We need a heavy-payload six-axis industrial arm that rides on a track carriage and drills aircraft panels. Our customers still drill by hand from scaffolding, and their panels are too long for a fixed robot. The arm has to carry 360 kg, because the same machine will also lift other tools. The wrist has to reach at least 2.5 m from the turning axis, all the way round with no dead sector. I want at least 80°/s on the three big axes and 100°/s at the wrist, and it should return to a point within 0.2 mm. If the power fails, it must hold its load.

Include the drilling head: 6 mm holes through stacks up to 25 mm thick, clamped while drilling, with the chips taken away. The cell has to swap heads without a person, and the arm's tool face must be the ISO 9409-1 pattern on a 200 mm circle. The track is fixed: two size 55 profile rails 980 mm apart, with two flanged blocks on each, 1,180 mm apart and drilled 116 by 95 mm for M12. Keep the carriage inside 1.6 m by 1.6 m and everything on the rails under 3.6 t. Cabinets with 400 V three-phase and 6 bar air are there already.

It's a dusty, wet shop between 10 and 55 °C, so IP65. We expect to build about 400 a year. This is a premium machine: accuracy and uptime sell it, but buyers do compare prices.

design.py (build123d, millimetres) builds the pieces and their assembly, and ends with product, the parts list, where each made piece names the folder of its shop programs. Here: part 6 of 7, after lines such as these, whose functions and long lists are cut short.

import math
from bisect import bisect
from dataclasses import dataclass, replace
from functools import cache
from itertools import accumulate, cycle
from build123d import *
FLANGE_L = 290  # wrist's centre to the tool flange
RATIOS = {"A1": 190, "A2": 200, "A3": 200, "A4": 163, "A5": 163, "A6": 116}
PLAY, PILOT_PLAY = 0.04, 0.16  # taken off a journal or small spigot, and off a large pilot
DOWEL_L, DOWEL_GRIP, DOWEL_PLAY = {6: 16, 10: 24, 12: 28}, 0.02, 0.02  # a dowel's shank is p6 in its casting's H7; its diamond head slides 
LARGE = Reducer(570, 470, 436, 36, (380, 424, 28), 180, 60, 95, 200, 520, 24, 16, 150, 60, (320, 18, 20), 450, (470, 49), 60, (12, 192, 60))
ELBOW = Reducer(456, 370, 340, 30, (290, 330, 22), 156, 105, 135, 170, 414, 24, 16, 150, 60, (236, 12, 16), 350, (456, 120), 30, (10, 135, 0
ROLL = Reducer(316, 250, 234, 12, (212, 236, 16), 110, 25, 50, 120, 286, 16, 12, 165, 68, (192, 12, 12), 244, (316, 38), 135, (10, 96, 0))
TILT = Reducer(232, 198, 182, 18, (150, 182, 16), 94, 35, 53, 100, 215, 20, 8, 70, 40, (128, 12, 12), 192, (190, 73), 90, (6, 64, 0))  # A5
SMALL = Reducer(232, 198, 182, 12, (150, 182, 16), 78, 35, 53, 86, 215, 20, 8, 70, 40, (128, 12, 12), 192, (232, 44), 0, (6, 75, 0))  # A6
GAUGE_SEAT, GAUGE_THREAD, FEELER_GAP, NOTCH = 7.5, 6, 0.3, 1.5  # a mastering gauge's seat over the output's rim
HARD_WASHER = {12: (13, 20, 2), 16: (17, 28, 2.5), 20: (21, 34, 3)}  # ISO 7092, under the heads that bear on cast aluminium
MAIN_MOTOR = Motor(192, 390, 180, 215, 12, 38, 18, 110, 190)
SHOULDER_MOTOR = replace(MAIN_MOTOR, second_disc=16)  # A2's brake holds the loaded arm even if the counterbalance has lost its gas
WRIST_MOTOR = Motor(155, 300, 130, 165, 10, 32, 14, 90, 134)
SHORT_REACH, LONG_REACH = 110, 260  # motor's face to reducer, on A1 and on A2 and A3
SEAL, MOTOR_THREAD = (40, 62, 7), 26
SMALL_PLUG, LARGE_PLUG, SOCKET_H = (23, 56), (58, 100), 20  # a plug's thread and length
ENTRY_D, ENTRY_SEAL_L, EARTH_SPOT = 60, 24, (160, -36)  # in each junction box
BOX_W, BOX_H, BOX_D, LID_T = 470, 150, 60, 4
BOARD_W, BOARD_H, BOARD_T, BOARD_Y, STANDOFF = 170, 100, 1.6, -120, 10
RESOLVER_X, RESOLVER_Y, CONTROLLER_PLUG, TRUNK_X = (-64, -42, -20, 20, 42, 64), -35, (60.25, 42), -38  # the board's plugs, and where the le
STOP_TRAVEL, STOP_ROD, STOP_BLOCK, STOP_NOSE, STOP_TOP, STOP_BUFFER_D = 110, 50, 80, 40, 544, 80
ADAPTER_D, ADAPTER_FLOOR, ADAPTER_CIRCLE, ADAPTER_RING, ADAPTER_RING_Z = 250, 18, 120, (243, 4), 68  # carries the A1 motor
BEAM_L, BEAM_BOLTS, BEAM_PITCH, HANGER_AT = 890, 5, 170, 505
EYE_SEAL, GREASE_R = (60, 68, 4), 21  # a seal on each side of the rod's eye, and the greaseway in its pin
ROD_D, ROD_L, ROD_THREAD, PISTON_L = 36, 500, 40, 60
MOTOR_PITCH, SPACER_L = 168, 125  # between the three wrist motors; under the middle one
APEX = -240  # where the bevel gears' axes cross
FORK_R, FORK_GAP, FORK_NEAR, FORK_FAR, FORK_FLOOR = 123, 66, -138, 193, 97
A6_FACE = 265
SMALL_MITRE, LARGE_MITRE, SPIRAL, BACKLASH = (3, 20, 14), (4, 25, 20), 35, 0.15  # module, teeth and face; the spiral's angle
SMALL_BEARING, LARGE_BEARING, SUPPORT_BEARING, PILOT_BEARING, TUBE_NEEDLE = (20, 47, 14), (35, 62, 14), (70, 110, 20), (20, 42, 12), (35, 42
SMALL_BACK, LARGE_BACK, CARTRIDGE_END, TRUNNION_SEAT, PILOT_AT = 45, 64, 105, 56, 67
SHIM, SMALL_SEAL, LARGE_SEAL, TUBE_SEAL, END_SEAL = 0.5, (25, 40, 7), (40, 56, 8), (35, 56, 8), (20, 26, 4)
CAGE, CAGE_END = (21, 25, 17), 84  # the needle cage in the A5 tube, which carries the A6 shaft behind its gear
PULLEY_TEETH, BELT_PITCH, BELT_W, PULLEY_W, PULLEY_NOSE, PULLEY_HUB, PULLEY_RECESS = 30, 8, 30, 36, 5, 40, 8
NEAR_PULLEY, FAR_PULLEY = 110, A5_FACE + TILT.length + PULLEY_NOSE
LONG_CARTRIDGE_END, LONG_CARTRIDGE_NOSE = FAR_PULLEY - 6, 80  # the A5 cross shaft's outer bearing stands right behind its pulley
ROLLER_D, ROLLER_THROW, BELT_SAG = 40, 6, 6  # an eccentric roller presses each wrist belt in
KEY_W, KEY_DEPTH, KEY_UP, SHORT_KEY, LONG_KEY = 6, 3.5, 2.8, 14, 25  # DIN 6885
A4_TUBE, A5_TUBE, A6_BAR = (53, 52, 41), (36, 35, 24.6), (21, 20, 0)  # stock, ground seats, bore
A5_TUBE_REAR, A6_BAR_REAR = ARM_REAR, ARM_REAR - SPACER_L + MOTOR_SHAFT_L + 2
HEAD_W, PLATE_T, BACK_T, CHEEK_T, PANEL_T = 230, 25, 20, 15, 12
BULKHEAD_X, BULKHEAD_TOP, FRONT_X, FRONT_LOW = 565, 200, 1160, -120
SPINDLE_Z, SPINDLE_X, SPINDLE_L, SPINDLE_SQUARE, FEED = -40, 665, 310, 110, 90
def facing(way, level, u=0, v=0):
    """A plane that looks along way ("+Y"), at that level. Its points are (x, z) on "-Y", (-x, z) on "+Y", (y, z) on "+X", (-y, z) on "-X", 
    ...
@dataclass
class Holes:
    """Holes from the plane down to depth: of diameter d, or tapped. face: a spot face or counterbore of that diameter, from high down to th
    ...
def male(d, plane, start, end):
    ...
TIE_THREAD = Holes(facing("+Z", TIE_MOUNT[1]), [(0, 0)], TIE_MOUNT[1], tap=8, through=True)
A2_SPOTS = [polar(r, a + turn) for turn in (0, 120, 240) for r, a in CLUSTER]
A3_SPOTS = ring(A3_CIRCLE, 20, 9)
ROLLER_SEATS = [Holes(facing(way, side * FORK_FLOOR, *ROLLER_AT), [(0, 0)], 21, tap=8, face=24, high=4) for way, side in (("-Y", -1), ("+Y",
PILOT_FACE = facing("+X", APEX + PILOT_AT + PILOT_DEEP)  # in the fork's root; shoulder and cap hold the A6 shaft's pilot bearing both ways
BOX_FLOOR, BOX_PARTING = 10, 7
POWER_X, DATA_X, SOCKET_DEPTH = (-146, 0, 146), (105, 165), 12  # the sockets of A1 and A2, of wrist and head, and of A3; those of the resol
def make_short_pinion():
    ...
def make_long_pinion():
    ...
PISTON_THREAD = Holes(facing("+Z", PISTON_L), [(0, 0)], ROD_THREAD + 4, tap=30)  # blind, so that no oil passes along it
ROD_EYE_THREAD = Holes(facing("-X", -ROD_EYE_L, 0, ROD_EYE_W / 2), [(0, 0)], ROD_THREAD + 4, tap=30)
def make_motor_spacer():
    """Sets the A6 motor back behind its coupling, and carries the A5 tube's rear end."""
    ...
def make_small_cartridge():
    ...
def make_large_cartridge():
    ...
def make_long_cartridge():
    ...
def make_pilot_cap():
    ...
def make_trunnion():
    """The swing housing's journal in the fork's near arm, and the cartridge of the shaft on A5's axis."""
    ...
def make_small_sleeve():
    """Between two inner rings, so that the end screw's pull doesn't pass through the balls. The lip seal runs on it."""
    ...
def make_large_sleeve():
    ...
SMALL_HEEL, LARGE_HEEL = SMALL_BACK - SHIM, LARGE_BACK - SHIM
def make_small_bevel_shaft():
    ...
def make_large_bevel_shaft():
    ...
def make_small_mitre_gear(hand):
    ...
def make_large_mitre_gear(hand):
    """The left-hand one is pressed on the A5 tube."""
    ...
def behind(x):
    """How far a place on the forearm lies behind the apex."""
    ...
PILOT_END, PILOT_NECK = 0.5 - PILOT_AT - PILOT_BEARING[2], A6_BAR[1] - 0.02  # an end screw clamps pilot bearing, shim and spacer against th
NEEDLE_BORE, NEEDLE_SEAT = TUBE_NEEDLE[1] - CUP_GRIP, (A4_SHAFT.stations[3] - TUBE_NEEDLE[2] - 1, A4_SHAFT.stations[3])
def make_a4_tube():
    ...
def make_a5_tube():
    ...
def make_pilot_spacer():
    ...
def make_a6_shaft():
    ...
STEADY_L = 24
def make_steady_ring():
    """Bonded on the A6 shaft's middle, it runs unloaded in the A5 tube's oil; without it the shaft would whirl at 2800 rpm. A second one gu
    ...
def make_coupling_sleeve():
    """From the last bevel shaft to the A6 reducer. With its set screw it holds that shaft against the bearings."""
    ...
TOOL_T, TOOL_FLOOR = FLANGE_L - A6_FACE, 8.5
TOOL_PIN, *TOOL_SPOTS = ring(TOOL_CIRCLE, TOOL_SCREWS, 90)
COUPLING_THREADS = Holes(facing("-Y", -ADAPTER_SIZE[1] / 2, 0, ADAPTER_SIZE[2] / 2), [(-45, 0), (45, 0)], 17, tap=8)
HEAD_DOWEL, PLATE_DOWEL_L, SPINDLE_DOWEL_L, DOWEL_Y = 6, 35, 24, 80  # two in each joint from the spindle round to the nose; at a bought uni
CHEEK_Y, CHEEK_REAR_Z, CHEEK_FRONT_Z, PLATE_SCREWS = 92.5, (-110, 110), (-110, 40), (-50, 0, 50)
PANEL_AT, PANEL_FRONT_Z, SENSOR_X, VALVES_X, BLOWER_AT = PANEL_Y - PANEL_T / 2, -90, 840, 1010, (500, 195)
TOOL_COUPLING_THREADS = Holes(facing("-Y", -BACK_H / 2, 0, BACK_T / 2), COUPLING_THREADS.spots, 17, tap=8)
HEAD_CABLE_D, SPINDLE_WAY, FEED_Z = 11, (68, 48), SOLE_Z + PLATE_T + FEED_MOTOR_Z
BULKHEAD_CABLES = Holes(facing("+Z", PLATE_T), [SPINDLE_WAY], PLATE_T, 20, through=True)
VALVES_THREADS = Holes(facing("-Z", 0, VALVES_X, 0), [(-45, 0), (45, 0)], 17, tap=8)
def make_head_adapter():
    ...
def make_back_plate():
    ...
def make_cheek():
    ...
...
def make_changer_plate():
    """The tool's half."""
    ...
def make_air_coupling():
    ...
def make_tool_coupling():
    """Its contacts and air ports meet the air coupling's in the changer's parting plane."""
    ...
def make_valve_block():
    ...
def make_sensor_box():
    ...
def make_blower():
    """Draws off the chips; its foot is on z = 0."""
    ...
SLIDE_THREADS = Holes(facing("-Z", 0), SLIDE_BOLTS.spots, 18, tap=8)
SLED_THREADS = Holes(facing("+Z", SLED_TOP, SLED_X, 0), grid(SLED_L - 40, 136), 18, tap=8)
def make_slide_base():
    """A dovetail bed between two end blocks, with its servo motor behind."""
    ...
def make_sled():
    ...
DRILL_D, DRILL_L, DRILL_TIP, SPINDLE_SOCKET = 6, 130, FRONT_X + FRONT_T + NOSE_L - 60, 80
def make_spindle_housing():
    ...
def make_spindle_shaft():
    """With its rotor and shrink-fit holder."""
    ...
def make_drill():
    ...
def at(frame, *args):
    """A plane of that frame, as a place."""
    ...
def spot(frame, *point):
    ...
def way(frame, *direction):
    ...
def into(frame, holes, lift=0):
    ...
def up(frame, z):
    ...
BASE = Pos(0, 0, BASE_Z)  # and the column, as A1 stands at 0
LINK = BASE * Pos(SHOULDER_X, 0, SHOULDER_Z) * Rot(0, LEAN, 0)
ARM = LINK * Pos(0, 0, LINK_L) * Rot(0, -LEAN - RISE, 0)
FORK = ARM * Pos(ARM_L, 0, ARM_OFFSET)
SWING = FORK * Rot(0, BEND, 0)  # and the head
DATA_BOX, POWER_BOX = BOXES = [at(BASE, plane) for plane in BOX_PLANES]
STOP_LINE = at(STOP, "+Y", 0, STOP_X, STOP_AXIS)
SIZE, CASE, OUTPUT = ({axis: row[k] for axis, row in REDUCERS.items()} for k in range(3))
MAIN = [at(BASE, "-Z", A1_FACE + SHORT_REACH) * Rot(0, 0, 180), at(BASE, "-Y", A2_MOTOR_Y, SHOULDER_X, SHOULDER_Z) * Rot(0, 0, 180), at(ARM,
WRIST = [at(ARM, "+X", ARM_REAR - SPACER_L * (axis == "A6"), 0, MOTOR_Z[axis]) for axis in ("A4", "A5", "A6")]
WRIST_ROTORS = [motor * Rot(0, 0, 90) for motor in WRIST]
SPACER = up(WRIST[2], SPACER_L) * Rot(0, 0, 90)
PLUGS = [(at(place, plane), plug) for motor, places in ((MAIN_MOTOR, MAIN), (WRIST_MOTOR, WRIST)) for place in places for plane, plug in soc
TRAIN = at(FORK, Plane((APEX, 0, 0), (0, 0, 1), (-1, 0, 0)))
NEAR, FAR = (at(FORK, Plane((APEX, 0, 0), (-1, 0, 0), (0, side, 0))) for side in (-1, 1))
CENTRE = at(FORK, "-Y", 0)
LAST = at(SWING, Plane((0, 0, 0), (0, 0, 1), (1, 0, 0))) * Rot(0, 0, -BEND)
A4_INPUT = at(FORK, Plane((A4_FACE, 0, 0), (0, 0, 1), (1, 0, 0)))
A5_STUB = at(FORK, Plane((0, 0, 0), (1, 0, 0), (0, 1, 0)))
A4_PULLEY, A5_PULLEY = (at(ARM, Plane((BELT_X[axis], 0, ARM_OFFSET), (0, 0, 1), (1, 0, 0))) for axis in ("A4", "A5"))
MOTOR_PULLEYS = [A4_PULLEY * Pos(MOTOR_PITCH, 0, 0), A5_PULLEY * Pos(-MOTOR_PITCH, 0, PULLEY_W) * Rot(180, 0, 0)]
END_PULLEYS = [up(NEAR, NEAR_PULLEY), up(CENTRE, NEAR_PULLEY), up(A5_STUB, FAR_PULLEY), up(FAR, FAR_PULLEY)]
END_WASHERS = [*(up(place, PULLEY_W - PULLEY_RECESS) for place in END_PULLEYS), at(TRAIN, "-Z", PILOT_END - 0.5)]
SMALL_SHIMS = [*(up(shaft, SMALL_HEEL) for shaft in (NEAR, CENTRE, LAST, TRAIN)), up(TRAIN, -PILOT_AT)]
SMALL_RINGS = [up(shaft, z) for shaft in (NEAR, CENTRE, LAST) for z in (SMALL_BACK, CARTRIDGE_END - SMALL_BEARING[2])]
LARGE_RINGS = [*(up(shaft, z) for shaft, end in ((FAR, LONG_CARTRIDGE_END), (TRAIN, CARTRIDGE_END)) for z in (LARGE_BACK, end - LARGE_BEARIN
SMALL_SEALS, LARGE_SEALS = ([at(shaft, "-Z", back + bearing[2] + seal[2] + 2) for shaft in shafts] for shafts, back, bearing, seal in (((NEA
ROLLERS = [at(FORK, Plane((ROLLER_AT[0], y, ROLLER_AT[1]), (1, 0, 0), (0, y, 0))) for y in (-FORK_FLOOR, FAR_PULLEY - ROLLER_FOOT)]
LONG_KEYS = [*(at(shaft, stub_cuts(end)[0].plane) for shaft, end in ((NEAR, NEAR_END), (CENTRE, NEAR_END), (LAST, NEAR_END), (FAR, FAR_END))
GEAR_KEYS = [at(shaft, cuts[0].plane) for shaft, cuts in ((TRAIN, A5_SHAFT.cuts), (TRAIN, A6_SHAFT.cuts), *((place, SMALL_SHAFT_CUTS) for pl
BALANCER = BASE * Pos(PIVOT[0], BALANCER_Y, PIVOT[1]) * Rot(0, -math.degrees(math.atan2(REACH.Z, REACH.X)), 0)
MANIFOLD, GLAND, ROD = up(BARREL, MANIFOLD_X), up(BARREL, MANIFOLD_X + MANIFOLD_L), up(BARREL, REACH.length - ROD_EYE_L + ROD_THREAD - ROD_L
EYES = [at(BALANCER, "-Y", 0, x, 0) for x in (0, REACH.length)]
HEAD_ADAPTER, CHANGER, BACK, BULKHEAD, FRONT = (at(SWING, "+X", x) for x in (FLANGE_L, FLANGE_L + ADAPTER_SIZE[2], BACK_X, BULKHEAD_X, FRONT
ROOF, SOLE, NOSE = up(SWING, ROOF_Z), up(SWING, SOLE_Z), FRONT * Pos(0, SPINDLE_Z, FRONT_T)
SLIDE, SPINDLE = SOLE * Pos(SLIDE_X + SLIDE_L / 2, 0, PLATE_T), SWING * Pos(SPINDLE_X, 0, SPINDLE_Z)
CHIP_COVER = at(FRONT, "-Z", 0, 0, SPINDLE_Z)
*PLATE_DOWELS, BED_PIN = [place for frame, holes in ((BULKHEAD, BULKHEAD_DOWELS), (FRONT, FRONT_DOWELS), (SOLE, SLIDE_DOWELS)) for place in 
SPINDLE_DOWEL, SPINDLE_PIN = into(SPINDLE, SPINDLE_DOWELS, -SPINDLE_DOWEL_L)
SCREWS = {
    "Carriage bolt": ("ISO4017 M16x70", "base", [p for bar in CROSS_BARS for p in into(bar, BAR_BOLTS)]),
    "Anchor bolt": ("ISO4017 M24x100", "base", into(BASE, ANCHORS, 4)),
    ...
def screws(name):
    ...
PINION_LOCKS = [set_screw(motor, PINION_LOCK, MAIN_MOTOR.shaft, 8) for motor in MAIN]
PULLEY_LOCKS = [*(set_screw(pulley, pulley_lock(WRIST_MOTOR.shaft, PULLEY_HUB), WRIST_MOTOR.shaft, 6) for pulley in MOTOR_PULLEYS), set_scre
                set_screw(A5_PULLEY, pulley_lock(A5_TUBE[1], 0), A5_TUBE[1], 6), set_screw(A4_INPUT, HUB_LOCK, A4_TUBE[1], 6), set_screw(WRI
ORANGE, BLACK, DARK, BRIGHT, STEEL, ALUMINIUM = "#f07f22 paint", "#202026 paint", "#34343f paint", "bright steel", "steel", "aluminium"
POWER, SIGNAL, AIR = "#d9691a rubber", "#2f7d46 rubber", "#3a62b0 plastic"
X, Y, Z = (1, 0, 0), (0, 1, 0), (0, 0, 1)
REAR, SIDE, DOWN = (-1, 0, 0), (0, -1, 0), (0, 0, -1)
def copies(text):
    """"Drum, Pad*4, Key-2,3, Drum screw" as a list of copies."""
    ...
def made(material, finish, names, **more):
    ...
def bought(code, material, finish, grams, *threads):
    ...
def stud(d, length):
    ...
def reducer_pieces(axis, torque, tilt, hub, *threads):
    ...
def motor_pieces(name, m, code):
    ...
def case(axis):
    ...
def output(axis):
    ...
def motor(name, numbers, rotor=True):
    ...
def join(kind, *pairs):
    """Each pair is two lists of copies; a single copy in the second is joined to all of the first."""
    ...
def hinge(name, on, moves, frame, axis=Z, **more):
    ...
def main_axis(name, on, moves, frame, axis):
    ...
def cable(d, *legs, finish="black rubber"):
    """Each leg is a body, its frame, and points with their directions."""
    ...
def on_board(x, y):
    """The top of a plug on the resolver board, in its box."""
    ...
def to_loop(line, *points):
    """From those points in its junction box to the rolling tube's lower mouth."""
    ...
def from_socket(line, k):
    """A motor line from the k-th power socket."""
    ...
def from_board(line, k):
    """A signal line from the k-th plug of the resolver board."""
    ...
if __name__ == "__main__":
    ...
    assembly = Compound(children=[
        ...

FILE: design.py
        OUTPUT["A6"] * make_reducer_output(SMALL, OUTPUT_HOLES["A6"]),  # A6 reducer output-1
        OUTPUT["A6"] * make_reducer_discs(SMALL),  # A6 cycloid discs-1
        OUTPUT["A6"] * make_reducer_cranks(SMALL),  # A6 crankshafts-1
        up(LAST, A6_FACE) * make_stub_input(SMALL),  # A6 reducer input-1
        *[place * make_motor_housing(MAIN_MOTOR) for place in MAIN[::2]],  # Main motor housing
        *[place * make_stator(MAIN_MOTOR) for place in MAIN[::2]],  # Main stator
        *[place * make_rotor(MAIN_MOTOR) for place in MAIN[::2]],  # Main rotor
        *[place * make_brake(MAIN_MOTOR) for place in MAIN[::2]],  # Main brake
        *[place * make_resolver(MAIN_MOTOR) for place in MAIN[::2]],  # Main resolver
        MAIN[1] * make_motor_housing(SHOULDER_MOTOR),  # Shoulder motor housing-1
        MAIN[1] * make_stator(SHOULDER_MOTOR),  # Shoulder stator-1
        MAIN[1] * make_rotor(SHOULDER_MOTOR),  # Shoulder rotor-1
        MAIN[1] * make_brake(SHOULDER_MOTOR),  # Shoulder brake-1
        MAIN[1] * make_resolver(SHOULDER_MOTOR),  # Shoulder resolver-1
        *[place * make_motor_housing(WRIST_MOTOR) for place in WRIST],  # Wrist motor housing
        *[place * make_stator(WRIST_MOTOR) for place in WRIST],  # Wrist stator
        *[place * make_rotor(WRIST_MOTOR) for place in WRIST_ROTORS],  # Wrist rotor
        *[place * make_brake(WRIST_MOTOR) for place in WRIST],  # Wrist brake
        *[place * make_resolver(WRIST_MOTOR) for place in WRIST],  # Wrist resolver
        *[place * make_plug(*plug) for place, plug in PLUGS if plug == LARGE_PLUG],  # Large plug
        *[place * make_plug(*plug) for place, plug in PLUGS if plug == SMALL_PLUG],  # Motor plug
        MAIN[0] * make_short_pinion(),  # Short pinion-1
        *[place * make_long_pinion() for place in MAIN[1:]],  # Long pinion
        *[place * make_set_screw(8, 8) for place in PINION_LOCKS],  # Pinion set screw
        *[up(motor, reach) * make_lip_seal(*SEAL, 0.3) for motor, reach in zip(MAIN, (SHORT_REACH - ADAPTER_FLOOR + 1, LONG_REACH - 5.5 - SEAL[2], LONG_REACH - 5.5 - SEAL[2]))],  # Shaft seal
        SPACER * make_motor_spacer(),  # Motor spacer-1
        WRIST_ROTORS[2] * make_coupling(),  # Coupling-1
        TRAIN * make_a4_tube(),  # A4 tube-1
        TRAIN * make_a5_tube(),  # A5 tube-1
        TRAIN * make_a6_shaft(),  # A6 shaft-1
        *[up(TRAIN, z) * make_steady_ring() for z in (behind(A6_BAR_REAR) / 2, CAGE_END + STEADY_L / 2)],  # Steady ring
        up(TRAIN, CAGE_END - CAGE[2] - 0.5) * make_ring(CAGE[0], CAGE[1] - PLAY, CAGE[2], 0.3),  # Needle cage-1
        up(TRAIN, SMALL_BACK) * make_ring(CAGE[0] + 0.1, CAGE[1] - 1, CAGE_END - CAGE[2] - 1 - SMALL_BACK, 0.3),  # Cage spacer-1
        at(TRAIN, "-Z", behind(A5_TUBE_REAR + 1)) * make_lip_seal(*END_SEAL, 0.2),  # End seal-1
        TRAIN * make_large_mitre_gear(-1),  # Large bevel gear-1
        FAR * make_large_mitre_gear(1),  # Large bevel pinion-1
        *[place * make_small_mitre_gear(-1) for place in (TRAIN, LAST)],  # Small bevel gear
        *[place * make_small_mitre_gear(1) for place in (NEAR, CENTRE)],  # Small bevel pinion
        FAR * make_large_bevel_shaft(),  # Large bevel shaft-1
        *[place * make_small_bevel_shaft() for place in (NEAR, CENTRE, LAST)],  # Small bevel shaft
        FAR * make_long_cartridge(),  # Long cartridge-1
        TRAIN * make_large_cartridge(),  # Large cartridge-1
        at(FORK, PILOT_FACE) * make_pilot_cap(),  # Pilot cap-1
        *[place * make_small_cartridge() for place in (NEAR, at(SWING, "+X", 0))],  # Small cartridge
        at(SWING, "-Y", 0) * make_trunnion(),  # Trunnion-1
        LAST * make_coupling_sleeve(),  # Coupling sleeve-1
        *[place * make_small_sleeve() for place in (NEAR, CENTRE, LAST)],  # Small sleeve
        FAR * make_large_sleeve(),  # Large sleeve-1
        *[place * make_lip_seal(*SMALL_SEAL, 0.3) for place in SMALL_SEALS],  # Small seal
        LARGE_SEALS[0] * make_lip_seal(*LARGE_SEAL, 0.3),  # Large seal-1
        LARGE_SEALS[1] * make_lip_seal(*TUBE_SEAL, 0.3),  # Tube seal-1
        *[place * make_ring(SMALL_BEARING[0] + 0.1, 28, SHIM) for place in SMALL_SHIMS],  # Small shim
        TRAIN * make_pilot_spacer(),  # Pilot spacer-1
        *[up(place, LARGE_HEEL) * make_ring(LARGE_BEARING[0] + 0.1, 43, SHIM) for place in (FAR, TRAIN)],  # Large shim
        *[place * make_inner_ring(SMALL_BEARING) for place in SMALL_RINGS],  # Small bearing inner
        *[place * make_outer_ring(SMALL_BEARING) for place in SMALL_RINGS],  # Small bearing outer
        *[place * make_inner_ring(LARGE_BEARING) for place in LARGE_RINGS],  # Large bearing inner
        *[place * make_outer_ring(LARGE_BEARING) for place in LARGE_RINGS],  # Large bearing outer
        up(CENTRE, FORK_FLOOR - SUPPORT_BEARING[2]) * make_inner_ring(SUPPORT_BEARING),  # Support bearing inner-1
        up(CENTRE, FORK_FLOOR - SUPPORT_BEARING[2]) * make_outer_ring(SUPPORT_BEARING),  # Support bearing outer-1
        up(CENTRE, FORK_FLOOR) * make_circlip(),  # Circlip-1
        up(TRAIN, PILOT_END - 0.5) * make_inner_ring(PILOT_BEARING),  # Pilot bearing inner-1
        up(TRAIN, PILOT_END - 0.5) * make_outer_ring(PILOT_BEARING),  # Pilot bearing outer-1
        up(TRAIN, NEEDLE_SEAT[0]) * make_ring(*TUBE_NEEDLE, 0.5),  # Tube bearing-1
        *[place * make_key(LONG_KEY) for place in LONG_KEYS],  # Key
        *[place * make_key(SHORT_KEY) for place in GEAR_KEYS],  # Gear key
        *[place * make_pulley(WRIST_MOTOR.shaft, PULLEY_HUB, True) for place in MOTOR_PULLEYS],  # Motor pulley
        A4_PULLEY * make_pulley(A4_TUBE[1], 0, True),  # A4 pulley-1
        A5_PULLEY * make_pulley(A5_TUBE[1], 0, True),  # A5 pulley-1
        *[place * make_pulley(SMALL_BEARING[0], PULLEY_NOSE) for place in END_PULLEYS[:3]],  # Wrist pulley
        END_PULLEYS[3] * make_pulley(SMALL_BEARING[0], FAR_PULLEY - LONG_CARTRIDGE_END),  # Far pulley-1
        *[place * make_set_screw(6, 6) for place in PULLEY_LOCKS],  # Set screw
        *[place * make_ring(8.4, 24, 2) for place in END_WASHERS],  # End washer
        *[up(place, 2) * make_screw("ISO7380 M8x16") for place in END_WASHERS],  # End screw with thread lock
        *[place * make_belt(MOTOR_PITCH) for place in (A4_PULLEY, A5_PULLEY * Pos(-MOTOR_PITCH, 0, 0))],  # Motor belt
        *[at(FORK, *plane) * make_belt(-APEX, BELT_SAG) for plane in (("-Y", -NEAR_PULLEY, APEX, 0), ("+Y", FAR_PULLEY))],  # Wrist belt
        *[place * make_roller_hub() for place in ROLLERS],  # Roller hub
        *[at(place, ROLLER_AXIS.offset(2)) * make_ring(ROLLER_BORE, ROLLER_D, PULLEY_W - 4, 0.5) for place in ROLLERS],  # Roller shell
        at(FORK, ROLLER_SEATS[1].plane) * make_ring(8.4, 20, FAR_PULLEY - NEAR_PULLEY),  # Roller spacer-1
        OUTPUT["A6"] * Pos(*TOOL_PIN, TOOL_T - 14) * make_ring(0, 12, 28, 1),  # Flange dowel-1
        HEAD_ADAPTER * make_head_adapter(),  # Head adapter-1
        at(HEAD_ADAPTER, COUPLING_THREADS.plane) * make_air_coupling(),  # Air coupling-1
        at(BACK, TOOL_COUPLING_THREADS.plane) * make_tool_coupling(),  # Tool coupling-1
        CHANGER * make_tool_changer(),  # Tool changer-1
        CHANGER * make_changer_plate(),  # Changer plate-1
        *[place * make_ring(0, HEAD_DOWEL, PLATE_DOWEL_L, 1) for place in PLATE_DOWELS],  # Plate dowel
        at(BED_PIN, "-Z", PLATE_DOWEL_L) * make_diamond_pin(HEAD_DOWEL, PLATE_DOWEL_L, PLATE_DOWEL_L - PLATE_T),  # Bed pin-1
        SPINDLE_DOWEL * make_ring(0, HEAD_DOWEL, SPINDLE_DOWEL_L, 1),  # Spindle dowel-1
        SPINDLE_PIN * make_diamond_pin(HEAD_DOWEL, SPINDLE_DOWEL_L, SPINDLE_DOWEL_L / 2),  # Spindle pin-1
        BACK * make_back_plate(),  # Back plate-1
        *[at(SWING, "-Y", side * CHEEK_Y + CHEEK_T / 2) * make_cheek() for side in (-1, 1)],  # Cheek
        BULKHEAD * make_bulkhead(),  # Bulkhead-1
        into(BULKHEAD, BULKHEAD_CABLES, -PLATE_T)[0] * make_cable_seal(BULKHEAD_CABLES.d, PLATE_T, [(0, 0, HEAD_CABLE_D)]),  # Grommet-1
        at(SWING, "-X", BULKHEAD_X, 0, BULKHEAD_TOP - 25) * make_blower(),  # Chip blower-1
        ROOF * make_roof(),  # Roof-1
        SOLE * make_sole(),  # Sole-1
        FRONT * make_front_plate(),  # Front plate-1
        *[at(SWING, "-Y", side * PANEL_AT + PANEL_T / 2) * make_side_panel() for side in (-1, 1)],  # Side panel
        NOSE * make_pressure_foot(),  # Pressure foot-1
        CHIP_COVER * make_chip_cover(),  # Chip cover-1
        ROOF * Pos(SENSOR_X, 0, PLATE_T) * make_sensor_box(),  # Sensor box-1
        at(SOLE, VALVES_THREADS.plane) * make_valve_block(),  # Valve block-1
        SLIDE * make_slide_base(),  # Feed bed-1
        SLIDE * make_sled(),  # Feed sled-1
        SPINDLE * make_spindle_housing(),  # Spindle housing-1
        SPINDLE * make_spindle_shaft(),  # Spindle shaft-1
        SWING * Pos(DRILL_TIP, 0, SPINDLE_Z) * make_drill(),  # Drill-1
        *screws("Carriage bolt"),  # Carriage bolt
        *screws("Anchor bolt"),  # Anchor bolt
        *screws("Rear anchor bolt"),  # Rear anchor bolt
        *screws("Bracket screw"),  # Bracket screw
        *screws("Valve screw"),  # Valve screw
        *screws("A1 case screw"),  # A1 case screw
        *screws("Drum screw"),  # Drum screw
        *screws("Door screw"),  # Door screw
        *screws("Tie mount screw"),  # Tie mount screw
        *screws("Box screw"),  # Box screw
        *screws("Board screw"),  # Board screw
        *screws("Earth screw"),  # Earth screw
        *screws("Lid screw"),  # Lid screw
        *screws("Power socket screw"),  # Power socket screw
        *screws("Data socket screw"),  # Data socket screw
        *screws("Stop screw"),  # Stop screw
        *screws("Adapter screw"),  # Adapter screw
        *screws("A1 output screw"),  # A1 output screw
        *screws("A1 motor screw"),  # A1 motor screw
        *screws("A2 case screw"),  # A2 case screw
        *screws("A2 motor screw"),  # A2 motor screw
        *screws("Hood screw"),  # Hood screw
        *screws("Hood lid screw"),  # Hood lid screw
        *screws("Fitting screw"),  # Fitting screw
        *screws("Frame screw with thread lock"),  # Frame screw with thread lock
        *screws("Beam bolt"),  # Beam bolt
        *screws("Rear pin screw"),  # Rear pin screw
        *screws("Gland screw"),  # Gland screw
        *screws("A2 output screw"),  # A2 output screw
        *screws("A3 output screw"),  # A3 output screw
        *screws("Cam screw"),  # Cam screw
        *screws("Dog screw"),  # Dog screw
        *screws("Front pin screw"),  # Front pin screw
        *screws("A3 case screw"),  # A3 case screw
        *screws("Elbow stop screw"),  # Elbow stop screw
        *screws("A3 motor screw"),  # A3 motor screw
        *screws("Wrist motor screw"),  # Wrist motor screw
        *screws("A6 motor screw"),  # A6 motor screw
        *screws("Weight screw"),  # Weight screw
        *screws("Trim bolt"),  # Trim bolt
        *screws("Trim screw"),  # Trim screw
        *screws("Arm box screw"),  # Arm box screw
        *screws("Wrist screw"),  # Wrist screw
        *screws("A4 case screw"),  # A4 case screw
        *screws("A4 output screw"),  # A4 output screw
        *screws("Near cartridge screw"),  # Near cartridge screw
        *screws("Far cartridge screw"),  # Far cartridge screw
        *screws("Tube cartridge screw"),  # Tube cartridge screw

        *screws("Pilot cap screw"),  # Pilot cap screw
        *screws("A5 case screw"),  # A5 case screw
        *screws("Near roller screw"),  # Near roller screw
        *screws("Far roller screw"),  # Far roller screw
        *screws("Cover screw"),  # Cover screw
        *screws("A5 output screw"),  # A5 output screw
        *screws("Trunnion screw"),  # Trunnion screw
        *screws("Last cartridge screw"),  # Last cartridge screw
        *screws("A6 case screw"),  # A6 case screw
        *screws("Flange screw with thread lock"),  # Flange screw with thread lock
        *screws("Head screw"),  # Head screw
        *screws("Changer screw"),  # Changer screw
        *screws("Back plate screw"),  # Back plate screw
        *screws("Cheek screw"),  # Cheek screw
        *screws("Bulkhead screw"),  # Bulkhead screw
        *screws("Plate screw"),  # Plate screw
        *screws("Blower screw"),  # Blower screw
        *screws("Sensor screw"),  # Sensor screw
        *screws("Slide screw"),  # Slide screw
        *screws("Block screw"),  # Block screw
        *screws("Panel screw"),  # Panel screw
        *screws("Front screw"),  # Front screw
        *screws("Front panel screw"),  # Front panel screw
        *screws("Foot screw"),  # Foot screw
        *screws("Chip cover screw"),  # Chip cover screw
        *screws("Spindle screw"),  # Spindle screw
    ])
    CAST, IRON, PLATE, MILD, GEAR = "aluminium A356", "ductile iron", "aluminium 6061-T6", "structural steel S355", "case-hardening steel 16MnCr5"
    PU, ROLLER = "polyurethane rubber", "eccentric belt tension roller 40 x 32, with sealed ball bearings"
    FEED_UNIT, SPINDLE_UNIT = "ball screw feed unit IP65, 90 mm, 2 kN, lead 5, with servo motor 400 W, brake and encoder", "spindle motor IP65, 400 V 4 kW, 6000 rpm, with encoder and shrink-fit holder"
    CHANGER_UNIT = "tool changer 250, robot and tool side, with pneumatic ball lock and load cell 24 V"
    SPHERICAL_UNIT = "spherical plain bearing GE60 UK-2RS, 60 x 90 x 44, PTFE fabric, sealed, maintenance-free"
    PULLEY = "timing pulley HTD 8M, 30 teeth, 30 mm belt, keyway, bore "
    product = {
        "name": "Six-axis industrial robot arm for 360 kg, with drilling head",
        "yearly": 400,
        "pieces": {
            **made(IRON, ORANGE, "Base"), **made("cast iron", DARK, "Counterweight"),
            **made(CAST, ORANGE, "Link arm, Forearm, Wrist housing, Fork, Wrist cover, Far cover, Swing housing, Junction box, Cable hood, Column"),
            **made(MILD, BLACK, "Side bar, Cross bar, Runner plate, Guide plate, Rear leg, Middle leg, Front leg, Frame beam, Short rung, Long rung, Hanger, Barrel, Cylinder eye, Manifold, Range cam"),
            **made(MILD, BLACK, "Rod eye", threads=ROD_EYE_THREAD.threads()), **made(MILD, "#b9b7c6 paint", "Deck, Pad, Rear pad"), **made(MILD, ORANGE, "Stop frame, Stop block, Elbow stop"),
            **made("mild steel S235", DARK, "Trim plate, Valve bracket"), **made("mild steel S235", "#2b2b35 paint", "Drum, Drum door, Loop shelf"), **made("mild steel S235", "zinc steel", "Cam dog"),
            **made("aluminium 5052-H32", "#7680ae paint", "Hood lid, Data lid"), **made("aluminium 5052-H32", BLACK, "Power lid"), **made("aluminium 5052-H32", ALUMINIUM, "Chip cover"), **made("FR4", "green", "Resolver board"), **made("foam", "black rubber", "Box gasket"),
            **made(PLATE, ALUMINIUM, "Motor adapter, Motor spacer, Pivot cap, Bulkhead, Roof, Sole, Front plate, Pressure foot"), **made(PLATE, "#23232b paint", "Head adapter, Back plate, Cheek, Side panel"),
            **made("steel C45", BRIGHT, "Small cartridge, Large cartridge, Long cartridge, Pilot cap, Pilot spacer, Trunnion, Coupling sleeve, Small sleeve, Large sleeve"), **made("phosphor bronze", "bronze", "Steady ring"),
            **made(IRON, BRIGHT, "Gland"), **made(IRON, BRIGHT, "Piston", threads=PISTON_THREAD.threads()),
            **made("steel C45", "chrome", "Piston rod", threads=[male(30, Plane.XY, 0, ROD_THREAD - 5), male(30, Plane.XY, ROD_L, ROD_L - ROD_THREAD + 5)]),
            **made("alloy steel 42CrMo4", BRIGHT, "A4 tube, A6 shaft, Small bevel shaft, Large bevel shaft, Stop rod, Tool flange"),
            **made(GEAR, BRIGHT, "A5 tube, Rear pin, Front pin, Short pinion, Long pinion"),
            **{f"{size} bevel {kind}": bought(f"ground spiral mitre gear, module {module}, {teeth} teeth, {SPIRAL} degrees {hand} hand, case-hardened 60 HRC, bore {bore} with keyway", GEAR, BRIGHT, grams)
               for size, (module, teeth, _), bore, grams in (("Small", SMALL_MITRE, SMALL_BEARING[0], 350), ("Large", LARGE_MITRE, LARGE_BEARING[0], 950)) for kind, hand in (("gear", "left"), ("pinion", "right"))},
            **reducer_pieces("A1", 9000, 40000, make_splined_input(LARGE, True)), **reducer_pieces("A2", 12000, 40000, make_splined_input(LARGE)), **reducer_pieces("A3", 9000, 14000, make_splined_input(ELBOW)),
            **reducer_pieces("A4", 2500, 5500, make_hollow_input(), HUB_LOCK), **reducer_pieces("A5", 2300, 3900, make_stub_input(TILT), stub_thread(TILT)), **reducer_pieces("A6", 1600, 3400, make_stub_input(SMALL), stub_thread(SMALL)),
            **motor_pieces("Main", MAIN_MOTOR, "AC servo motor 400 V 8.2 kW, 48 N m, with resolver and brake 120 N m"),
            **motor_pieces("Shoulder", SHOULDER_MOTOR, "AC servo motor 400 V 8.2 kW, 48 N m, with resolver and two-disc brake 160 N m"), **motor_pieces("Wrist", WRIST_MOTOR, "AC servo motor 400 V 5 kW, 21 N m, with resolver and brake 30 N m"),
            **{name: {"bought": code, "finish": "zinc steel" if "4017" in code or "7380 M8" in code or "pin" in name or "Earth" in name else "blackened steel"} for name, (code, _, _) in SCREWS.items()},
            **{name: bought("hardened washer ISO7092 M{} 300 HV, {} x {} x {}".format(d, *HARD_WASHER[d]), STEEL, "blackened steel", grams) for name, d, grams in (("A2 washer", 20, 13), ("A3 washer", 16, 8), ("Wrist washer", 12, 3))},
            "Base dowel": {"bought": "ISO2338 20x55"}, "Sword dowel": bought("flat-sided locating pin 20 m6 x 55", STEEL, BRIGHT, 120), "Flange dowel": {"bought": "ISO2338 12x28"}, "Anchor washer": {"bought": "ISO7089 M24"}, "End screw with thread lock": {"bought": "ISO7380 M8x16"},
            **{name: bought(f"diamond locating pin {d} x {length}, hardened, press-in shank p6", STEEL, BRIGHT, round(d * d * length / 200))
               for name, d, length in (("Large dowel", 12, DOWEL_L[12]), ("Middle dowel", 10, DOWEL_L[10]), ("Small dowel", 6, DOWEL_L[6]), ("Bed pin", HEAD_DOWEL, PLATE_DOWEL_L), ("Spindle pin", HEAD_DOWEL, SPINDLE_DOWEL_L))},
            **{name: {"bought": f"ISO2338 {HEAD_DOWEL}x{length}"} for name, length in (("Plate dowel", PLATE_DOWEL_L), ("Spindle dowel", SPINDLE_DOWEL_L))},
            "Oil pipe": bought("oil port extension M10, 14 x 43, with screw plug", STEEL, "zinc steel", 45, stud(10, 8)), "Pipe grommet": bought("sleeve grommet for a pipe of 14 in a hole of 20, 14 long, NBR", "rubber", "black rubber", 3),
            "Belt eccentric": bought("eccentric clamp M6, 16 across, throw 1, hexagon socket", STEEL, "blackened steel", 20, stud(6, 10)),
            "Stop set screw": {"bought": "ISO4026 M8x8"}, "Pinion set screw": {"bought": "ISO4026 M8x8"}, "Set screw": {"bought": "ISO4026 M6x6"}, "Gland O-ring": {"bought": "ORING 67x3"}, "Adapter O-ring": {"bought": "ORING 243x4"},
            # The ball bearings next to the bevel gears run open in their oil; the others are the sealed kind, greased for life.
            "Small bearing inner": {"bought": "BEARING 6204"}, "Small bearing outer": {"bought": "BEARING 6204"}, "Pilot bearing inner": {"bought": "BEARING 6004"}, "Pilot bearing outer": {"bought": "BEARING 6004"},
            "Large bearing inner": bought("ball bearing 6007, 35 x 62 x 14", STEEL, BRIGHT, 55), "Large bearing outer": bought("ball bearing 6007, 35 x 62 x 14", STEEL, BRIGHT, 100),
            "Support bearing inner": bought("ball bearing 6014, 70 x 110 x 20", STEEL, BRIGHT, 220), "Support bearing outer": bought("ball bearing 6014, 70 x 110 x 20", STEEL, BRIGHT, 380),
            "Spherical bearing inner": bought(SPHERICAL_UNIT, STEEL, BRIGHT, 570), "Spherical bearing outer": bought(SPHERICAL_UNIT, STEEL, BRIGHT, 460), "Pivot sleeve": bought("steel spacer sleeve 60.1 x 66 x 27.5", STEEL, "zinc steel", 125),
            "Eye circlip": {**bought("bore circlip DIN 472 90 x 3, groove 93.5 x 3.15", "spring steel", "blackened steel", 33), "flexible": True},
            "Eye bearing": bought("drawn cup needle bearing HK6032, 60 x 68 x 32", STEEL, BRIGHT, 139), "Tube bearing": bought("drawn cup needle bearing HK3520, 35 x 42 x 20", STEEL, BRIGHT, 44),
            "Shaft seal": bought("lip seal 40 x 62 x 7, NBR", "rubber", "black rubber", 27), "Rod seal": bought("hydraulic rod seal 36 x 46 x 7, polyurethane u-cup, 400 bar", PU, "blue", 4),
            **{name: bought("lip seal {} x {} x {}, {}".format(*size, kind), "rubber", "black rubber", grams) for name, size, kind, grams in (
                ("Small seal", SMALL_SEAL, "FKM", 12), ("Large seal", LARGE_SEAL, "FKM", 20), ("Tube seal", TUBE_SEAL, "FKM", 24), ("End seal", END_SEAL, "FKM", 2), ("Eye seal", EYE_SEAL, "NBR", 6))},
            "Needle cage": bought("needle roller and cage assembly K21x25x17", STEEL, BRIGHT, 12), "Cage spacer": bought("steel spacer sleeve 21.1 x 24 x 21", STEEL, BRIGHT, 17),
            "Small shim": bought("shim ring 20 x 28 x 0.5, steel, DIN 988", STEEL, BRIGHT, 1), "Large shim": bought("shim ring 35 x 43 x 0.5, steel", STEEL, BRIGHT, 2),
            "Oil plug": bought("taper screw plug DIN906 M14x1.5, steel, hexagon socket 7", STEEL, "zinc steel", 10, stud(14, 10)), "Contact washer": bought("toothed contact washer M8, 8.4 x 16 x 1.6", "spring steel", "zinc steel", 2),
            "Port seal": bought("bonded seal M14, 14.7 x 22 x 1.5, nitrile, 400 bar", STEEL, "zinc steel", 2), "Accumulator seal": bought("bonded seal M30, 31 x 39 x 2, nitrile, 400 bar", STEEL, "zinc steel", 6),
            "Piston seal": bought("hydraulic piston seal 55 x 70 x 10, polyurethane u-cup, 400 bar", PU, "blue", 12), "Rod wiper": bought("rod wiper 36 x 44 x 4, polyurethane", PU, "blue", 2),
            "Circlip": {**bought("shaft circlip DIN 471 70 x 2.5, groove 67 x 2.65", "spring steel", "blackened steel", 22), "flexible": True}, "Grease nipple": bought("grease nipple M10, DIN 71412 A, straight", STEEL, "zinc steel", 7, stud(10, 5.5)),
            "Roller hub": bought(ROLLER, STEEL, "zinc steel", 170), "Roller shell": bought(ROLLER, STEEL, BRIGHT, 150), "Roller spacer": bought("steel spacer sleeve 8.4 x 20 x 57", STEEL, "zinc steel", 115),
            "Key": bought("parallel key DIN6885 A 6 x 6 x 25, steel C45", STEEL, BRIGHT, 7), "Gear key": bought("parallel key DIN6885 A 6 x 6 x 14, steel C45", STEEL, BRIGHT, 4),
            "End washer": bought("large washer ISO7093 M8, 8.4 x 24 x 2", STEEL, "zinc steel", 6), "Coupling": bought("rigid shaft coupling 32 to 20, keyways", STEEL, "blackened steel", 1000, COUPLING_LOCK),
            "Motor pulley": bought(PULLEY + "32, long hub", STEEL, "blackened steel", 1100, pulley_lock(WRIST_MOTOR.shaft, PULLEY_HUB)), "Wrist pulley": bought(PULLEY + "20", STEEL, "blackened steel", 1000),
            "Far pulley": bought(PULLEY + "20, hub 43", STEEL, "blackened steel", 1040), "A4 pulley": bought(PULLEY + "52", STEEL, "blackened steel", 550, pulley_lock(A4_TUBE[1], 0)),
            "A5 pulley": bought(PULLEY + "35", STEEL, "blackened steel", 880, pulley_lock(A5_TUBE[1], 0)),
            "Motor belt": {**bought("timing belt HTD 8M, 8 mm pitch, 30 wide, endless, 576 long, 72 teeth", "rubber", "black rubber", 83), "flexible": True},
            "Wrist belt": {**bought("timing belt HTD 8M, 8 mm pitch, 30 wide, endless, 720 long, 90 teeth", "rubber", "black rubber", 103), "flexible": True},
            **{name: bought(f"circular plug M{thread}, keyed, 630 V {amps} A", "zinc", "nickel", grams, Holes(facing("-Z", 0), [(0, 0)], 10, tap=thread, through=True)) for name, (thread, _), amps, grams in (("Large plug", LARGE_PLUG, 150, 900), ("Motor plug", SMALL_PLUG, 30, 130))},
            "A1 buffer": bought("hollow stop buffer 80 x 49 x 45, solid polyurethane 92 Shore A", PU, "black rubber", 175), "A2 buffer": bought("stop buffer 48 x 40 with stud M10", PU, "black rubber", 110, stud(10, 15)),
            "Buffer": bought("stop buffer 40 x 20 with stud M8", PU, "black rubber", 45, stud(8, 12)), "Long gauge cartridge": bought("mastering gauge cartridge M10 with cap and long feeler", STEEL, "zinc steel", 18, stud(10, GAUGE_THREAD)),
            "A5 buffer": bought("stop buffer 30 with stud M6", PU, "black rubber", 30, stud(6, 9)), "Gauge cartridge": bought("mastering gauge cartridge M10 with cap", STEEL, "zinc steel", 16, stud(10, GAUGE_THREAD)),
            "Inspection plug": bought("collar plug M22x1.5 with sealing edge", STEEL, "zinc steel", 50, stud(22, 12)), "Screw plug": bought("screw plug M14x1.5 with sealing edge", STEEL, "zinc steel", 20, stud(14, 12)),
            "Accumulator": bought("bladder accumulator 6 litres, 330 bar, nitrogen", STEEL, BLACK, 14500, stud(30, 20)), "Pressure gauge": bought("back-entry pressure gauge 63, 0 to 400 bar", "stainless steel", "white paint", 240, stud(14, 12)),
            "Filling valve": bought("filling and bleed valve M14x1.5, 400 bar", STEEL, "zinc steel", 130, stud(14, 12)), "Pressure switch": bought("pressure switch M14x1.5, 400 bar, opens below 150 bar, 24 V", STEEL, "zinc steel", 160, stud(14, 12)),
            "Relief valve": bought("safety relief valve M14x1.5, set to 330 bar", STEEL, "zinc steel", 90, stud(14, 12)), "Breather": bought("sintered breather M8", "brass", "brass", 12, stud(8, 7)),
            "Signal cable seal": bought("split cable seal 60 for six signal cables, with strain relief", "rubber", "black rubber", 60), "Power cable seal": bought("split cable seal 60 for five power cables, with strain relief", "rubber", "black rubber", 50),
            "Column cable seal": bought("split cable seal 84 for eleven lines, with strain relief", "rubber", "black rubber", 120), "Grommet": bought("sleeve grommet 20 x 11 x 25", "rubber", "black rubber", 7),
            "Tie mount": bought("cable-tie mount with a threaded insert M8", "PA6", "black plastic", 9, TIE_THREAD), "Hole plug": bought("push-in sealing plug for a 9 mm hole", "rubber", "black rubber", 1), "Earth lug": bought("crimp ring terminal M8, 4-6 mm2", "copper", "tin", 3),
            "Power socket": bought("modular motor connector with crimp contacts and gasket, size 24 B bulkhead housing, 690 V, contacts of 100 A, 40 A and 16 A", ALUMINIUM, "dark grey paint", 450),
            "Data socket": bought("flange socket M23 with gasket, 17 poles", "zinc", "nickel", 90), "Standoff": bought("hexagon standoff M3 x 10, male and female", "brass", "brass", 2, stud(3, 6), Holes(facing("+Z", STANDOFF), [(0, 0)], 7, tap=3)),
            "Conduit fitting": bought("conduit fitting 52, bore 44, with flange, gasket and strain relief", "PA6", "black plastic", 90), "Conduit elbow": bought("conduit elbow 52, M50x1.5, with swivel nut and strain relief", "PA6", "black plastic", 230, stud(50, 12)),
            "Conduit clamp": bought("conduit clamp 52 on stud M10", "PA6", "black plastic", 110, stud(10, 14)), "Loop clamp": bought("conduit clamp 70 on stud M10", "PA6", "black plastic", 150, stud(10, 14)),
            "Hose reel": bought("spring reel for a hose pack 28, 1.5 m of pay-out, with foot and trumpet", ALUMINIUM, BLACK, 7500),
            "Line clamp": bought("hose clamp 30 on a stand-off, M16", ALUMINIUM, BLACK, 290, LINE_CLAMP_THREAD), "Eye bolt": bought("eye bolt DIN580 M12", STEEL, "zinc steel", 180, stud(12, 20)),
            "Arm box": bought("distribution box with terminals and cable glands, 630 V", ALUMINIUM, BLACK, 1900, ARM_BOX_PORT), "Valve box": bought("pneumatic valve terminal in its box", ALUMINIUM, "#7680ae paint", 4200, back_threads(120)),
            "Air unit": bought("air filter, regulator and oiler", ALUMINIUM, ALUMINIUM, 2100, back_threads(120)), "Tool changer": bought(CHANGER_UNIT, ALUMINIUM, BLACK, 5800), "Changer plate": bought(CHANGER_UNIT, ALUMINIUM, BLACK, 3700, CHANGER_THREADS),
            "Air coupling": bought("air, power and data coupling module, robot side, with the changer's valve and a swivelling hose clamp", ALUMINIUM, BLACK, 1200),
            "Tool coupling": bought("air, power and data coupling module, tool side", ALUMINIUM, BLACK, 900), "Valve block": bought("valve manifold, five stations", ALUMINIUM, BLACK, 1800),
            "Sensor box": bought("hole-finding vision unit", ALUMINIUM, "#8d8aa6 paint", 3800, back_threads(100)), "Chip blower": bought("air-driven chip extractor", ALUMINIUM, BLACK, 2400, back_threads(80)),
            "Feed bed": bought(FEED_UNIT, STEEL, "blackened steel", 10200, SLIDE_THREADS), "Feed sled": bought(FEED_UNIT, STEEL, BRIGHT, 5500, SLED_THREADS),
            "Spindle housing": bought(SPINDLE_UNIT, ALUMINIUM, DARK, 11000), "Spindle shaft": bought(SPINDLE_UNIT, STEEL, BRIGHT, 6400), "Drill": bought("solid carbide drill 6 x 130, shank h6", "tungsten carbide", BRIGHT, 50),
        },
        "bodies": {body: copies(", ".join([names, *(name for name in SCREWS if SCREWS[name][1] == body)])) for body, names in {
            "base": f"Deck, Base, {case('A1')}, Gauge cartridge-1, Loop clamp-1, Tie mount*2, Large dowel-1",
            "stop": "Stop block",
            "column": f"Column, {output('A1')}, {case('A2')}, {motor('Main', 1, False)}, {motor('Shoulder', 1, False)}, Motor adapter, Adapter O-ring, Loop clamp-2, Shaft seal-1,2, Large plug*2, Motor plug*2, Column cable seal, Cable hood, Hood lid, Conduit fitting, Conduit clamp, A2 buffer*2, Gauge cartridge-2, "
                      f"Rear leg, Middle leg, Front leg, Frame beam, Short rung, Long rung, Hanger, Eye bolt, Line clamp*{BEAM_BOLTS}, Rear pin, Spherical bearing inner, Pivot sleeve*2, Pivot cap, Large dowel-2,3",
            "cylinder": "Cylinder eye, Barrel, Manifold, Gland, Gland O-ring, Rod seal, Rod wiper, Accumulator*2, Pressure gauge, Filling valve*2, Pressure switch, Relief valve, Port seal*5, Accumulator seal*2, Breather, Spherical bearing outer, Eye circlip",
            "rod": "Piston rod, Piston, Piston seal, Rod eye, Eye bearing*2, Eye seal*2",
            "link arm": f"Link arm, {output('A2')}, {output('A3')}, Range cam, Cam dog, Front pin, Grease nipple, A2 washer*{len(A2_SPOTS)}, A3 washer*{len(A3_SPOTS)}, Hole plug-13,14,15,16, Large dowel-4, Middle dowel-2",
            "forearm": f"Forearm, {case('A3')}, {case('A4')}, {motor('Main', 2, False)}, {motor('Wrist', '1,2,3', False)}, Shaft seal-3, Large plug-3, Motor plug-3,4,5,6,7,8,9, Motor spacer, Large bearing outer-5, Motor belt*2, "
                       f"Counterweight, Trim plate*3, Inspection plug*4, Belt eccentric*4, Middle dowel-1,3,5, Hole plug*12, Arm box, Hose reel, Conduit elbow, Elbow stop, Buffer*2, Gauge cartridge-3,4, Wrist housing, Wrist washer*{ROLL.count}, Screw plug",
            "fork": f"Fork, {output('A4')}, {case('A5')}, Wrist cover, Far cover, Wrist belt*2, A5 buffer*2, Long gauge cartridge, Long cartridge, Large cartridge, Pilot cap, Small cartridge-1, Small bearing outer-1,2, Large bearing outer*4, Support bearing outer, Pilot bearing outer, "
                    "Roller hub*2, Roller spacer, Hole plug-17,18,19,20,21,22, Oil plug-1,2, Small seal-1, Large seal, Tube seal, Oil pipe*2, Pipe grommet*2, Middle dowel-4, Small dowel-1",
            "swing": f"Swing housing, {output('A5')}, {case('A6')}, Trunnion, Small cartridge-2, Small bearing outer-3,4,5,6, Support bearing inner, Circlip, Gauge cartridge-5, Oil plug-3,4, Small seal-2,3, Small dowel-2,3",
            "flange": f"Tool flange, {output('A6')}, Flange dowel, Head adapter, Small dowel-4, Air coupling, Tool coupling, Tool changer, Changer plate, Plate dowel*7, Bed pin, Back plate, Cheek*2, Bulkhead, Grommet, Chip blower, Chip cover, Roof, Sole, Front plate, Side panel*2, Pressure foot, Sensor box, Valve block, Feed bed",
            "sled": "Feed sled, Spindle housing, Spindle dowel, Spindle pin",
            "spindle": "Spindle shaft, Drill",
            "A1 rotor": "Main rotor-1, Short pinion, Pinion set screw-1, A1 reducer input",
            "A2 rotor": "Shoulder rotor-1, Long pinion-1, Pinion set screw-2, A2 reducer input",
            "A3 rotor": "Main rotor-2, Long pinion-2, Pinion set screw-3, A3 reducer input",
            "A4 tube": "A4 tube, A4 reducer input, A4 pulley, Key-5,6, Set screw-3,5, Tube bearing",
            "A4 rotor": "Wrist rotor-1, Motor pulley-1, Set screw-1",
            "A5 input": "A5 reducer input, Wrist pulley-3, End washer-3, End screw with thread lock-3",
            "A5 cross shaft": "Large bevel shaft, Large bevel pinion, Gear key-6, Large bearing inner-1,2, Large sleeve, Large shim-1, Far pulley, Key-4, End washer-4, End screw with thread lock-4",
            "A5 tube": "A5 tube, Large bevel gear, Large shim-2, End seal, Gear key-1, Large bearing inner-3,4,5, A5 pulley, Key-7, Set screw-4",
            "A5 rotor": "Wrist rotor-2, Motor pulley-2, Set screw-2",
            "A6 input": "A6 reducer input, Coupling sleeve, Set screw-7, Small bevel shaft-3, Small bevel gear-2, Gear key-5, Small bearing inner-5,6, Small sleeve-3, Small shim-3, Key-3",
            "A6 centre shaft": "Small bevel shaft-2, Small bevel pinion-2, Gear key-4, Small bearing inner-3,4, Small sleeve-2, Small shim-2, Wrist pulley-2, Key-2, End washer-2, End screw with thread lock-2",
            "A6 cross shaft": "Small bevel shaft-1, Small bevel pinion-1, Gear key-3, Small bearing inner-1,2, Small sleeve-1, Small shim-1, Wrist pulley-1, Key-1, End washer-1, End screw with thread lock-1",
            "A6 rotor": "Wrist rotor-3, Coupling, Set screw-6, A6 shaft, Small bevel gear, Gear key-2, Key-8, Pilot bearing inner, End washer-5, End screw with thread lock-5, Steady ring*2, Small shim-4,5, Pilot spacer, Needle cage, Cage spacer",
            "near roller": "Roller shell-1",
            "far roller": "Roller shell-2",
        }.items()},
        "joins": [
            *join("weld", ("Side bar*2, Cross bar*2, Pad*3, Rear pad", "Deck"), ("Runner plate*2, Guide plate*2", "Side bar-1,1,2,2"), ("Runner plate*2, Guide plate*2", "Cross bar*2"), ("Loop shelf", "Drum"),
                  ("Rear leg, Middle leg, Front leg, Hanger", "Frame beam"), ("Rear leg, Middle leg", "Short rung"), ("Middle leg, Front leg", "Long rung"), ("Cylinder eye, Manifold", "Barrel")),
            *join("press", ("Shaft seal*3", "Motor adapter, Column, Forearm"), ("Spherical bearing outer", "Cylinder eye"), ("Eye bearing*2", "Rod eye"), ("Tube bearing", "A4 tube"), ("A1 buffer*2", "Stop rod"), ("Piston seal, Adapter O-ring", "Piston, Motor adapter"), ("Drill", "Spindle shaft"),  # the drill is shrunk in, and the seals stretched into their grooves
                  ("Base dowel, Sword dowel", "Pad-3,2"), ("Flange dowel", "Tool flange"),  # m6 in H7: tapped in, and shut in by the piece above
                  ("Large dowel*4", "Base, Column-1,1, Link arm"), ("Middle dowel*5", "Forearm, Link arm, Wrist housing, Fork, Wrist housing"), ("Small dowel*4", "Fork, Swing housing-1,1, Tool flange"),
                  ("Plate dowel*7, Bed pin", "Roof-1,1, Sole-1,1, Roof-1,1, Sole-1,1"), ("Spindle dowel, Spindle pin", "Feed sled"),
                  ("Signal cable seal, Power cable seal", "Base"), ("Column cable seal", "Column"), ("Grommet", "Bulkhead"), ("Hole plug*12", "Forearm"), ("Hole plug-13,14,15,16", "Link arm"), ("Hole plug-17,18,19,20,21,22", "Fork"),
                  ("Eye seal*2", "Rod eye"), ("Small seal*3", "Small cartridge-1, Trunnion, Small cartridge-2"), ("Large seal, Tube seal", "Long cartridge, Large cartridge"), ("End seal", "A5 tube"),
                  ("Small bearing inner*6", "Small bevel shaft-1,1,2,2,3,3"), ("Small bearing outer*6", "Small cartridge-1,1, Trunnion-1,1, Small cartridge-2,2"), ("Large bearing inner*5", "Large bevel shaft-1,1, A5 tube-1,1,1"),
                  ("Large bearing outer*4", "Long cartridge-1,1, Large cartridge-1,1"), ("Support bearing inner, Support bearing outer", "Trunnion, Fork"), ("Pilot bearing inner, Pilot bearing outer", "A6 shaft, Fork"),
                  ("Large bevel gear, Small bevel gear", "A5 tube, A6 shaft"), ("Large bevel pinion, Small bevel pinion*2, Small bevel gear-2", "Large bevel shaft, Small bevel shaft*3"), ("Pipe grommet*2", "Fork")),
            *join("glue", ("Steady ring*2", "A6 shaft")), *join("snap", ("Circlip", "Trunnion"), ("Eye circlip", "Cylinder eye")),
        ],
        "joints": [
            main_axis("A1", "base", "column", BASE, Z), main_axis("A2", "column", "link arm", LINK, Y), main_axis("A3", "link arm", "forearm", ARM, Y),
            main_axis("A4", "forearm", "fork", FORK, X), main_axis("A5", "fork", "swing", SWING, Y), main_axis("A6", "swing", "flange", OUTPUT["A6"], Z),
            {"name": "feed", "type": "slide", "on": "flange", "moves": "sled", "at": spot(SLIDE, 0, 0, 30), "axis": way(SWING, *X), "range": [0, FEED]}, hinge("spindle", "sled", "spindle", SPINDLE, X),
            {"name": "trailing stop", "type": "slide", "on": "base", "moves": "stop", "at": spot(STOP_LINE, 0, 0, 0), "axis": list(Y), "range": [-STOP_TRAVEL, STOP_TRAVEL], "holds_by": "load"},
            hinge("balancer", "column", "cylinder", BALANCER, Y), {"name": "balancer rod", "type": "slide", "on": "cylinder", "moves": "rod", "at": spot(GLAND, 0, 0, 0), "axis": way(BALANCER, *X), "range": [-20, 300]},
            *(hinge(f"A{k + 1} rotor", on, f"A{k + 1} rotor", MAIN[k]) for k, on in enumerate(("column", "column", "forearm"))),
            *(hinge(name, on, name, frame) for name, on, frame in (("A4 tube", "forearm", A4_INPUT), ("A4 rotor", "forearm", WRIST[0]), ("A5 input", "fork", up(A5_STUB, FORK_FLOOR)), ("A5 cross shaft", "fork", up(FAR, FORK_FLOOR)),
                                                                   ("A5 tube", "fork", up(TRAIN, FORK_FLOOR)), ("A5 rotor", "forearm", WRIST[1]), ("A6 input", "swing", up(LAST, FORK_FLOOR)),
                                                                   ("A6 centre shaft", "swing", up(CENTRE, FORK_FLOOR)), ("A6 cross shaft", "fork", up(NEAR, FORK_FLOOR)), ("A6 rotor", "fork", TRAIN),
                                                                   ("near roller", "fork", at(ROLLERS[0], ROLLER_AXIS)), ("far roller", "fork", at(ROLLERS[1], ROLLER_AXIS)))),
        ],
        "loops": [{"between": ["rod", "link arm"], "at": spot(EYES[1], 0, 0, 0), "axis": list(Y)}],
        "stops": [{"joint": "trailing stop", "at": side * STOP_TRAVEL, "between": ["Stop block-1", f"A1 buffer-{k}"]} for side, k in ((1, 1), (-1, 2))],
        "couples": [
            *({"follows": follows, "drive": axis, "ratio": RATIOS[axis], "between": [f"{axis} reducer input-1", f"{axis} reducer output-1"], "unit": True}
              for axis, follows in zip(RATIOS, ("A1 rotor", "A2 rotor", "A3 rotor", "A4 tube", "A5 input", "A6 input"))),
            *({"follows": follows, "drive": drive, "between": copies(wheels), "belt": belt} for follows, drive, wheels, belt in (
                ("A4 rotor", "A4 tube", "Motor pulley-1, A4 pulley", "Motor belt-1"), ("A5 cross shaft", "A5 input", "Far pulley, Wrist pulley-3", "Wrist belt-2"),
                ("A5 rotor", "A5 tube", "Motor pulley-2, A5 pulley", "Motor belt-2"), ("A6 cross shaft", "A6 centre shaft", "Wrist pulley-1,2", "Wrist belt-1"))),
            *({"follows": follows, "drive": drive, "ratio": -1, "between": copies(gears)} for follows, drive, gears in (
                ("A5 tube", "A5 cross shaft", "Large bevel gear, Large bevel pinion"), ("A6 centre shaft", "A6 input", "Small bevel pinion-2, Small bevel gear-2"), ("A6 rotor", "A6 cross shaft", "Small bevel gear-1, Small bevel pinion-1"))),
        ],
        "drives": [
            *({"joint": axis, "by": copies(f"{name} stator-{k}, {name} rotor-{k}"), "rated": rated, "peak": peak, "speed": speed, "brake": True, **more} for axis, name, k, rated, peak, speed, more in (
                ("A1", "Main", 1, 8200, 22000, 95, {}), ("A2", "Shoulder", 1, 8600, 27000, 90, {}), ("A3", "Main", 2, 8600, 20000, 90, {}),
                ("A4", "Wrist", 1, 2300, 4500, 110, {}), ("A5", "Wrist", 2, 2300, 4500, 110, {"with": "A4"}), ("A6", "Wrist", 3, 1600, 3500, 155, {"with": "A4"}))),  # A6's motor turns with A5 too
            {"joint": "feed", "by": ["Feed bed-1", "Feed sled-1"], "rated": 1400, "peak": 2000, "speed": 150, "brake": True},
            {"joint": "spindle", "by": ["Spindle housing-1", "Spindle shaft-1"], "rated": 6, "peak": 12, "speed": 36000},
        ],
        "tools": [{"on": "Tool flange-1", "at": spot(SWING, FLANGE_L, 0, 0), "payload_kg": 360}],
        # Rails, all from the controller's cabinet, which is left out and holds the fuses, the servo amplifiers, the two-channel stop circuit that cuts them and the safety-rated monitor that trips it:
        # - 400 V three-phase, one amplifier a motor. A1 to A3: 30 A lasting and 95 A for a second, each on a cable of its own (4 x 6 mm2), with 100 A contacts in the two outer power sockets and 150 A plugs.
        #   A4 to A6: 13 A and 24 A, in the wrist line (12 x 2.5 mm2) from 40 A contacts in the middle power socket to the arm box, and singly from there to 30 A plugs.
        # - 24 V, 9 A for the six brakes, which hold when it is off: a pair of cores for each in its motor's cable.
        # - Earth: from the power sockets to a screw of its own in the base, and as a core of each orange cable to its motor. The lid is earthed by the sockets' screws; the data sockets' screens have the other earth screw.
        # - 24 V, 0.5 A and the serial line: first data socket, resolver board. The board feeds and reads the six resolvers through the green cables.
        # - The head's spindle (400 V, 9 A), feed (48 V, 8 A) and 24 V, 2 A: the head line (10 x 1.5 mm2) from the middle power socket. Its encoders, load cell, sensor and valves, and the valve box: second data socket.
        # - The counterbalance's pressure switch, 24 V, is in the stop circuit through the second data socket. The A2 brake alone holds the loaded arm.
        # - Air at 6 bar from the valve box. It and the head's two lines go from the arm box through the reel to the head's coupling as one black hose pack.
        #   From the coupling's robot side, a cable feeds and reads the changer's load cell, and a valve's two lines lock and release it. The head's own lines begin on the coupling's tool side.
        # All eleven lines pass A1 in the rolling tube. Six of them go on in the conduit, which slides in the hollow link arm, to the arm box.
        "cables": [
            cable(5, ("base", POWER_BOX, ((POWER_X[2] - 46, -12, BOX_D + LID_T - SOCKET_DEPTH), DOWN), ((103, -24, 28), (0.3, -0.5, -0.8)), ((EARTH_SPOT[0] - LUG_L, EARTH_SPOT[1], BOX_FLOOR + 2.4), X)), finish="#8fb832 rubber"),
            cable(3, ("base", DATA_BOX, ((DATA_X[0], -9, BOX_D + LID_T - 16), DOWN), ((106, -25, 24), (0.2, -0.6, -0.8)), ((EARTH_SPOT[0] - LUG_L, EARTH_SPOT[1], BOX_FLOOR + 2.4), X)), finish="#8fb832 rubber"),
            cable(6, ("base", DATA_BOX, ((DATA_X[0], 0, BOX_D + LID_T - 16), DOWN), ((80, 14, 24), (-1, 0.5, 0)), ((-36, CONTROLLER_PLUG[1], 50), REAR), (on_board(*CONTROLLER_PLUG), DOWN)), finish=SIGNAL),
            *(cable(4, ("base", DATA_BOX, (on_board(x, RESOLVER_Y), Z), ((BOARD_Y + x, RESOLVER_Y / 2, 44), Y), ((TRUNK_X, 0, 44), X)), finish=SIGNAL) for x in RESOLVER_X[2:]),
            *(from_socket(line, k) for line, k in (("A1", 0), ("A2", 0), ("wrist", 1), ("head", 1), ("A3", 2))),
            from_board("A1 resolver", 0), from_board("A2 resolver", 1), to_loop("resolvers", ((TRUNK_X, 0, 44), X)),
            to_loop("pressure", ((DATA_X[1] + 8, 0, BOX_D + LID_T - 16), DOWN), ((140, -6, 24), REAR), ((18, -24, 26), (-1, 0.2, 0))),
            to_loop("head data", ((DATA_X[1], 0, BOX_D + LID_T - 16), DOWN), ((130, 8, 16), (-1, 0.2, 0)), ((50, 22, 36), (-1, -0.1, 0))),
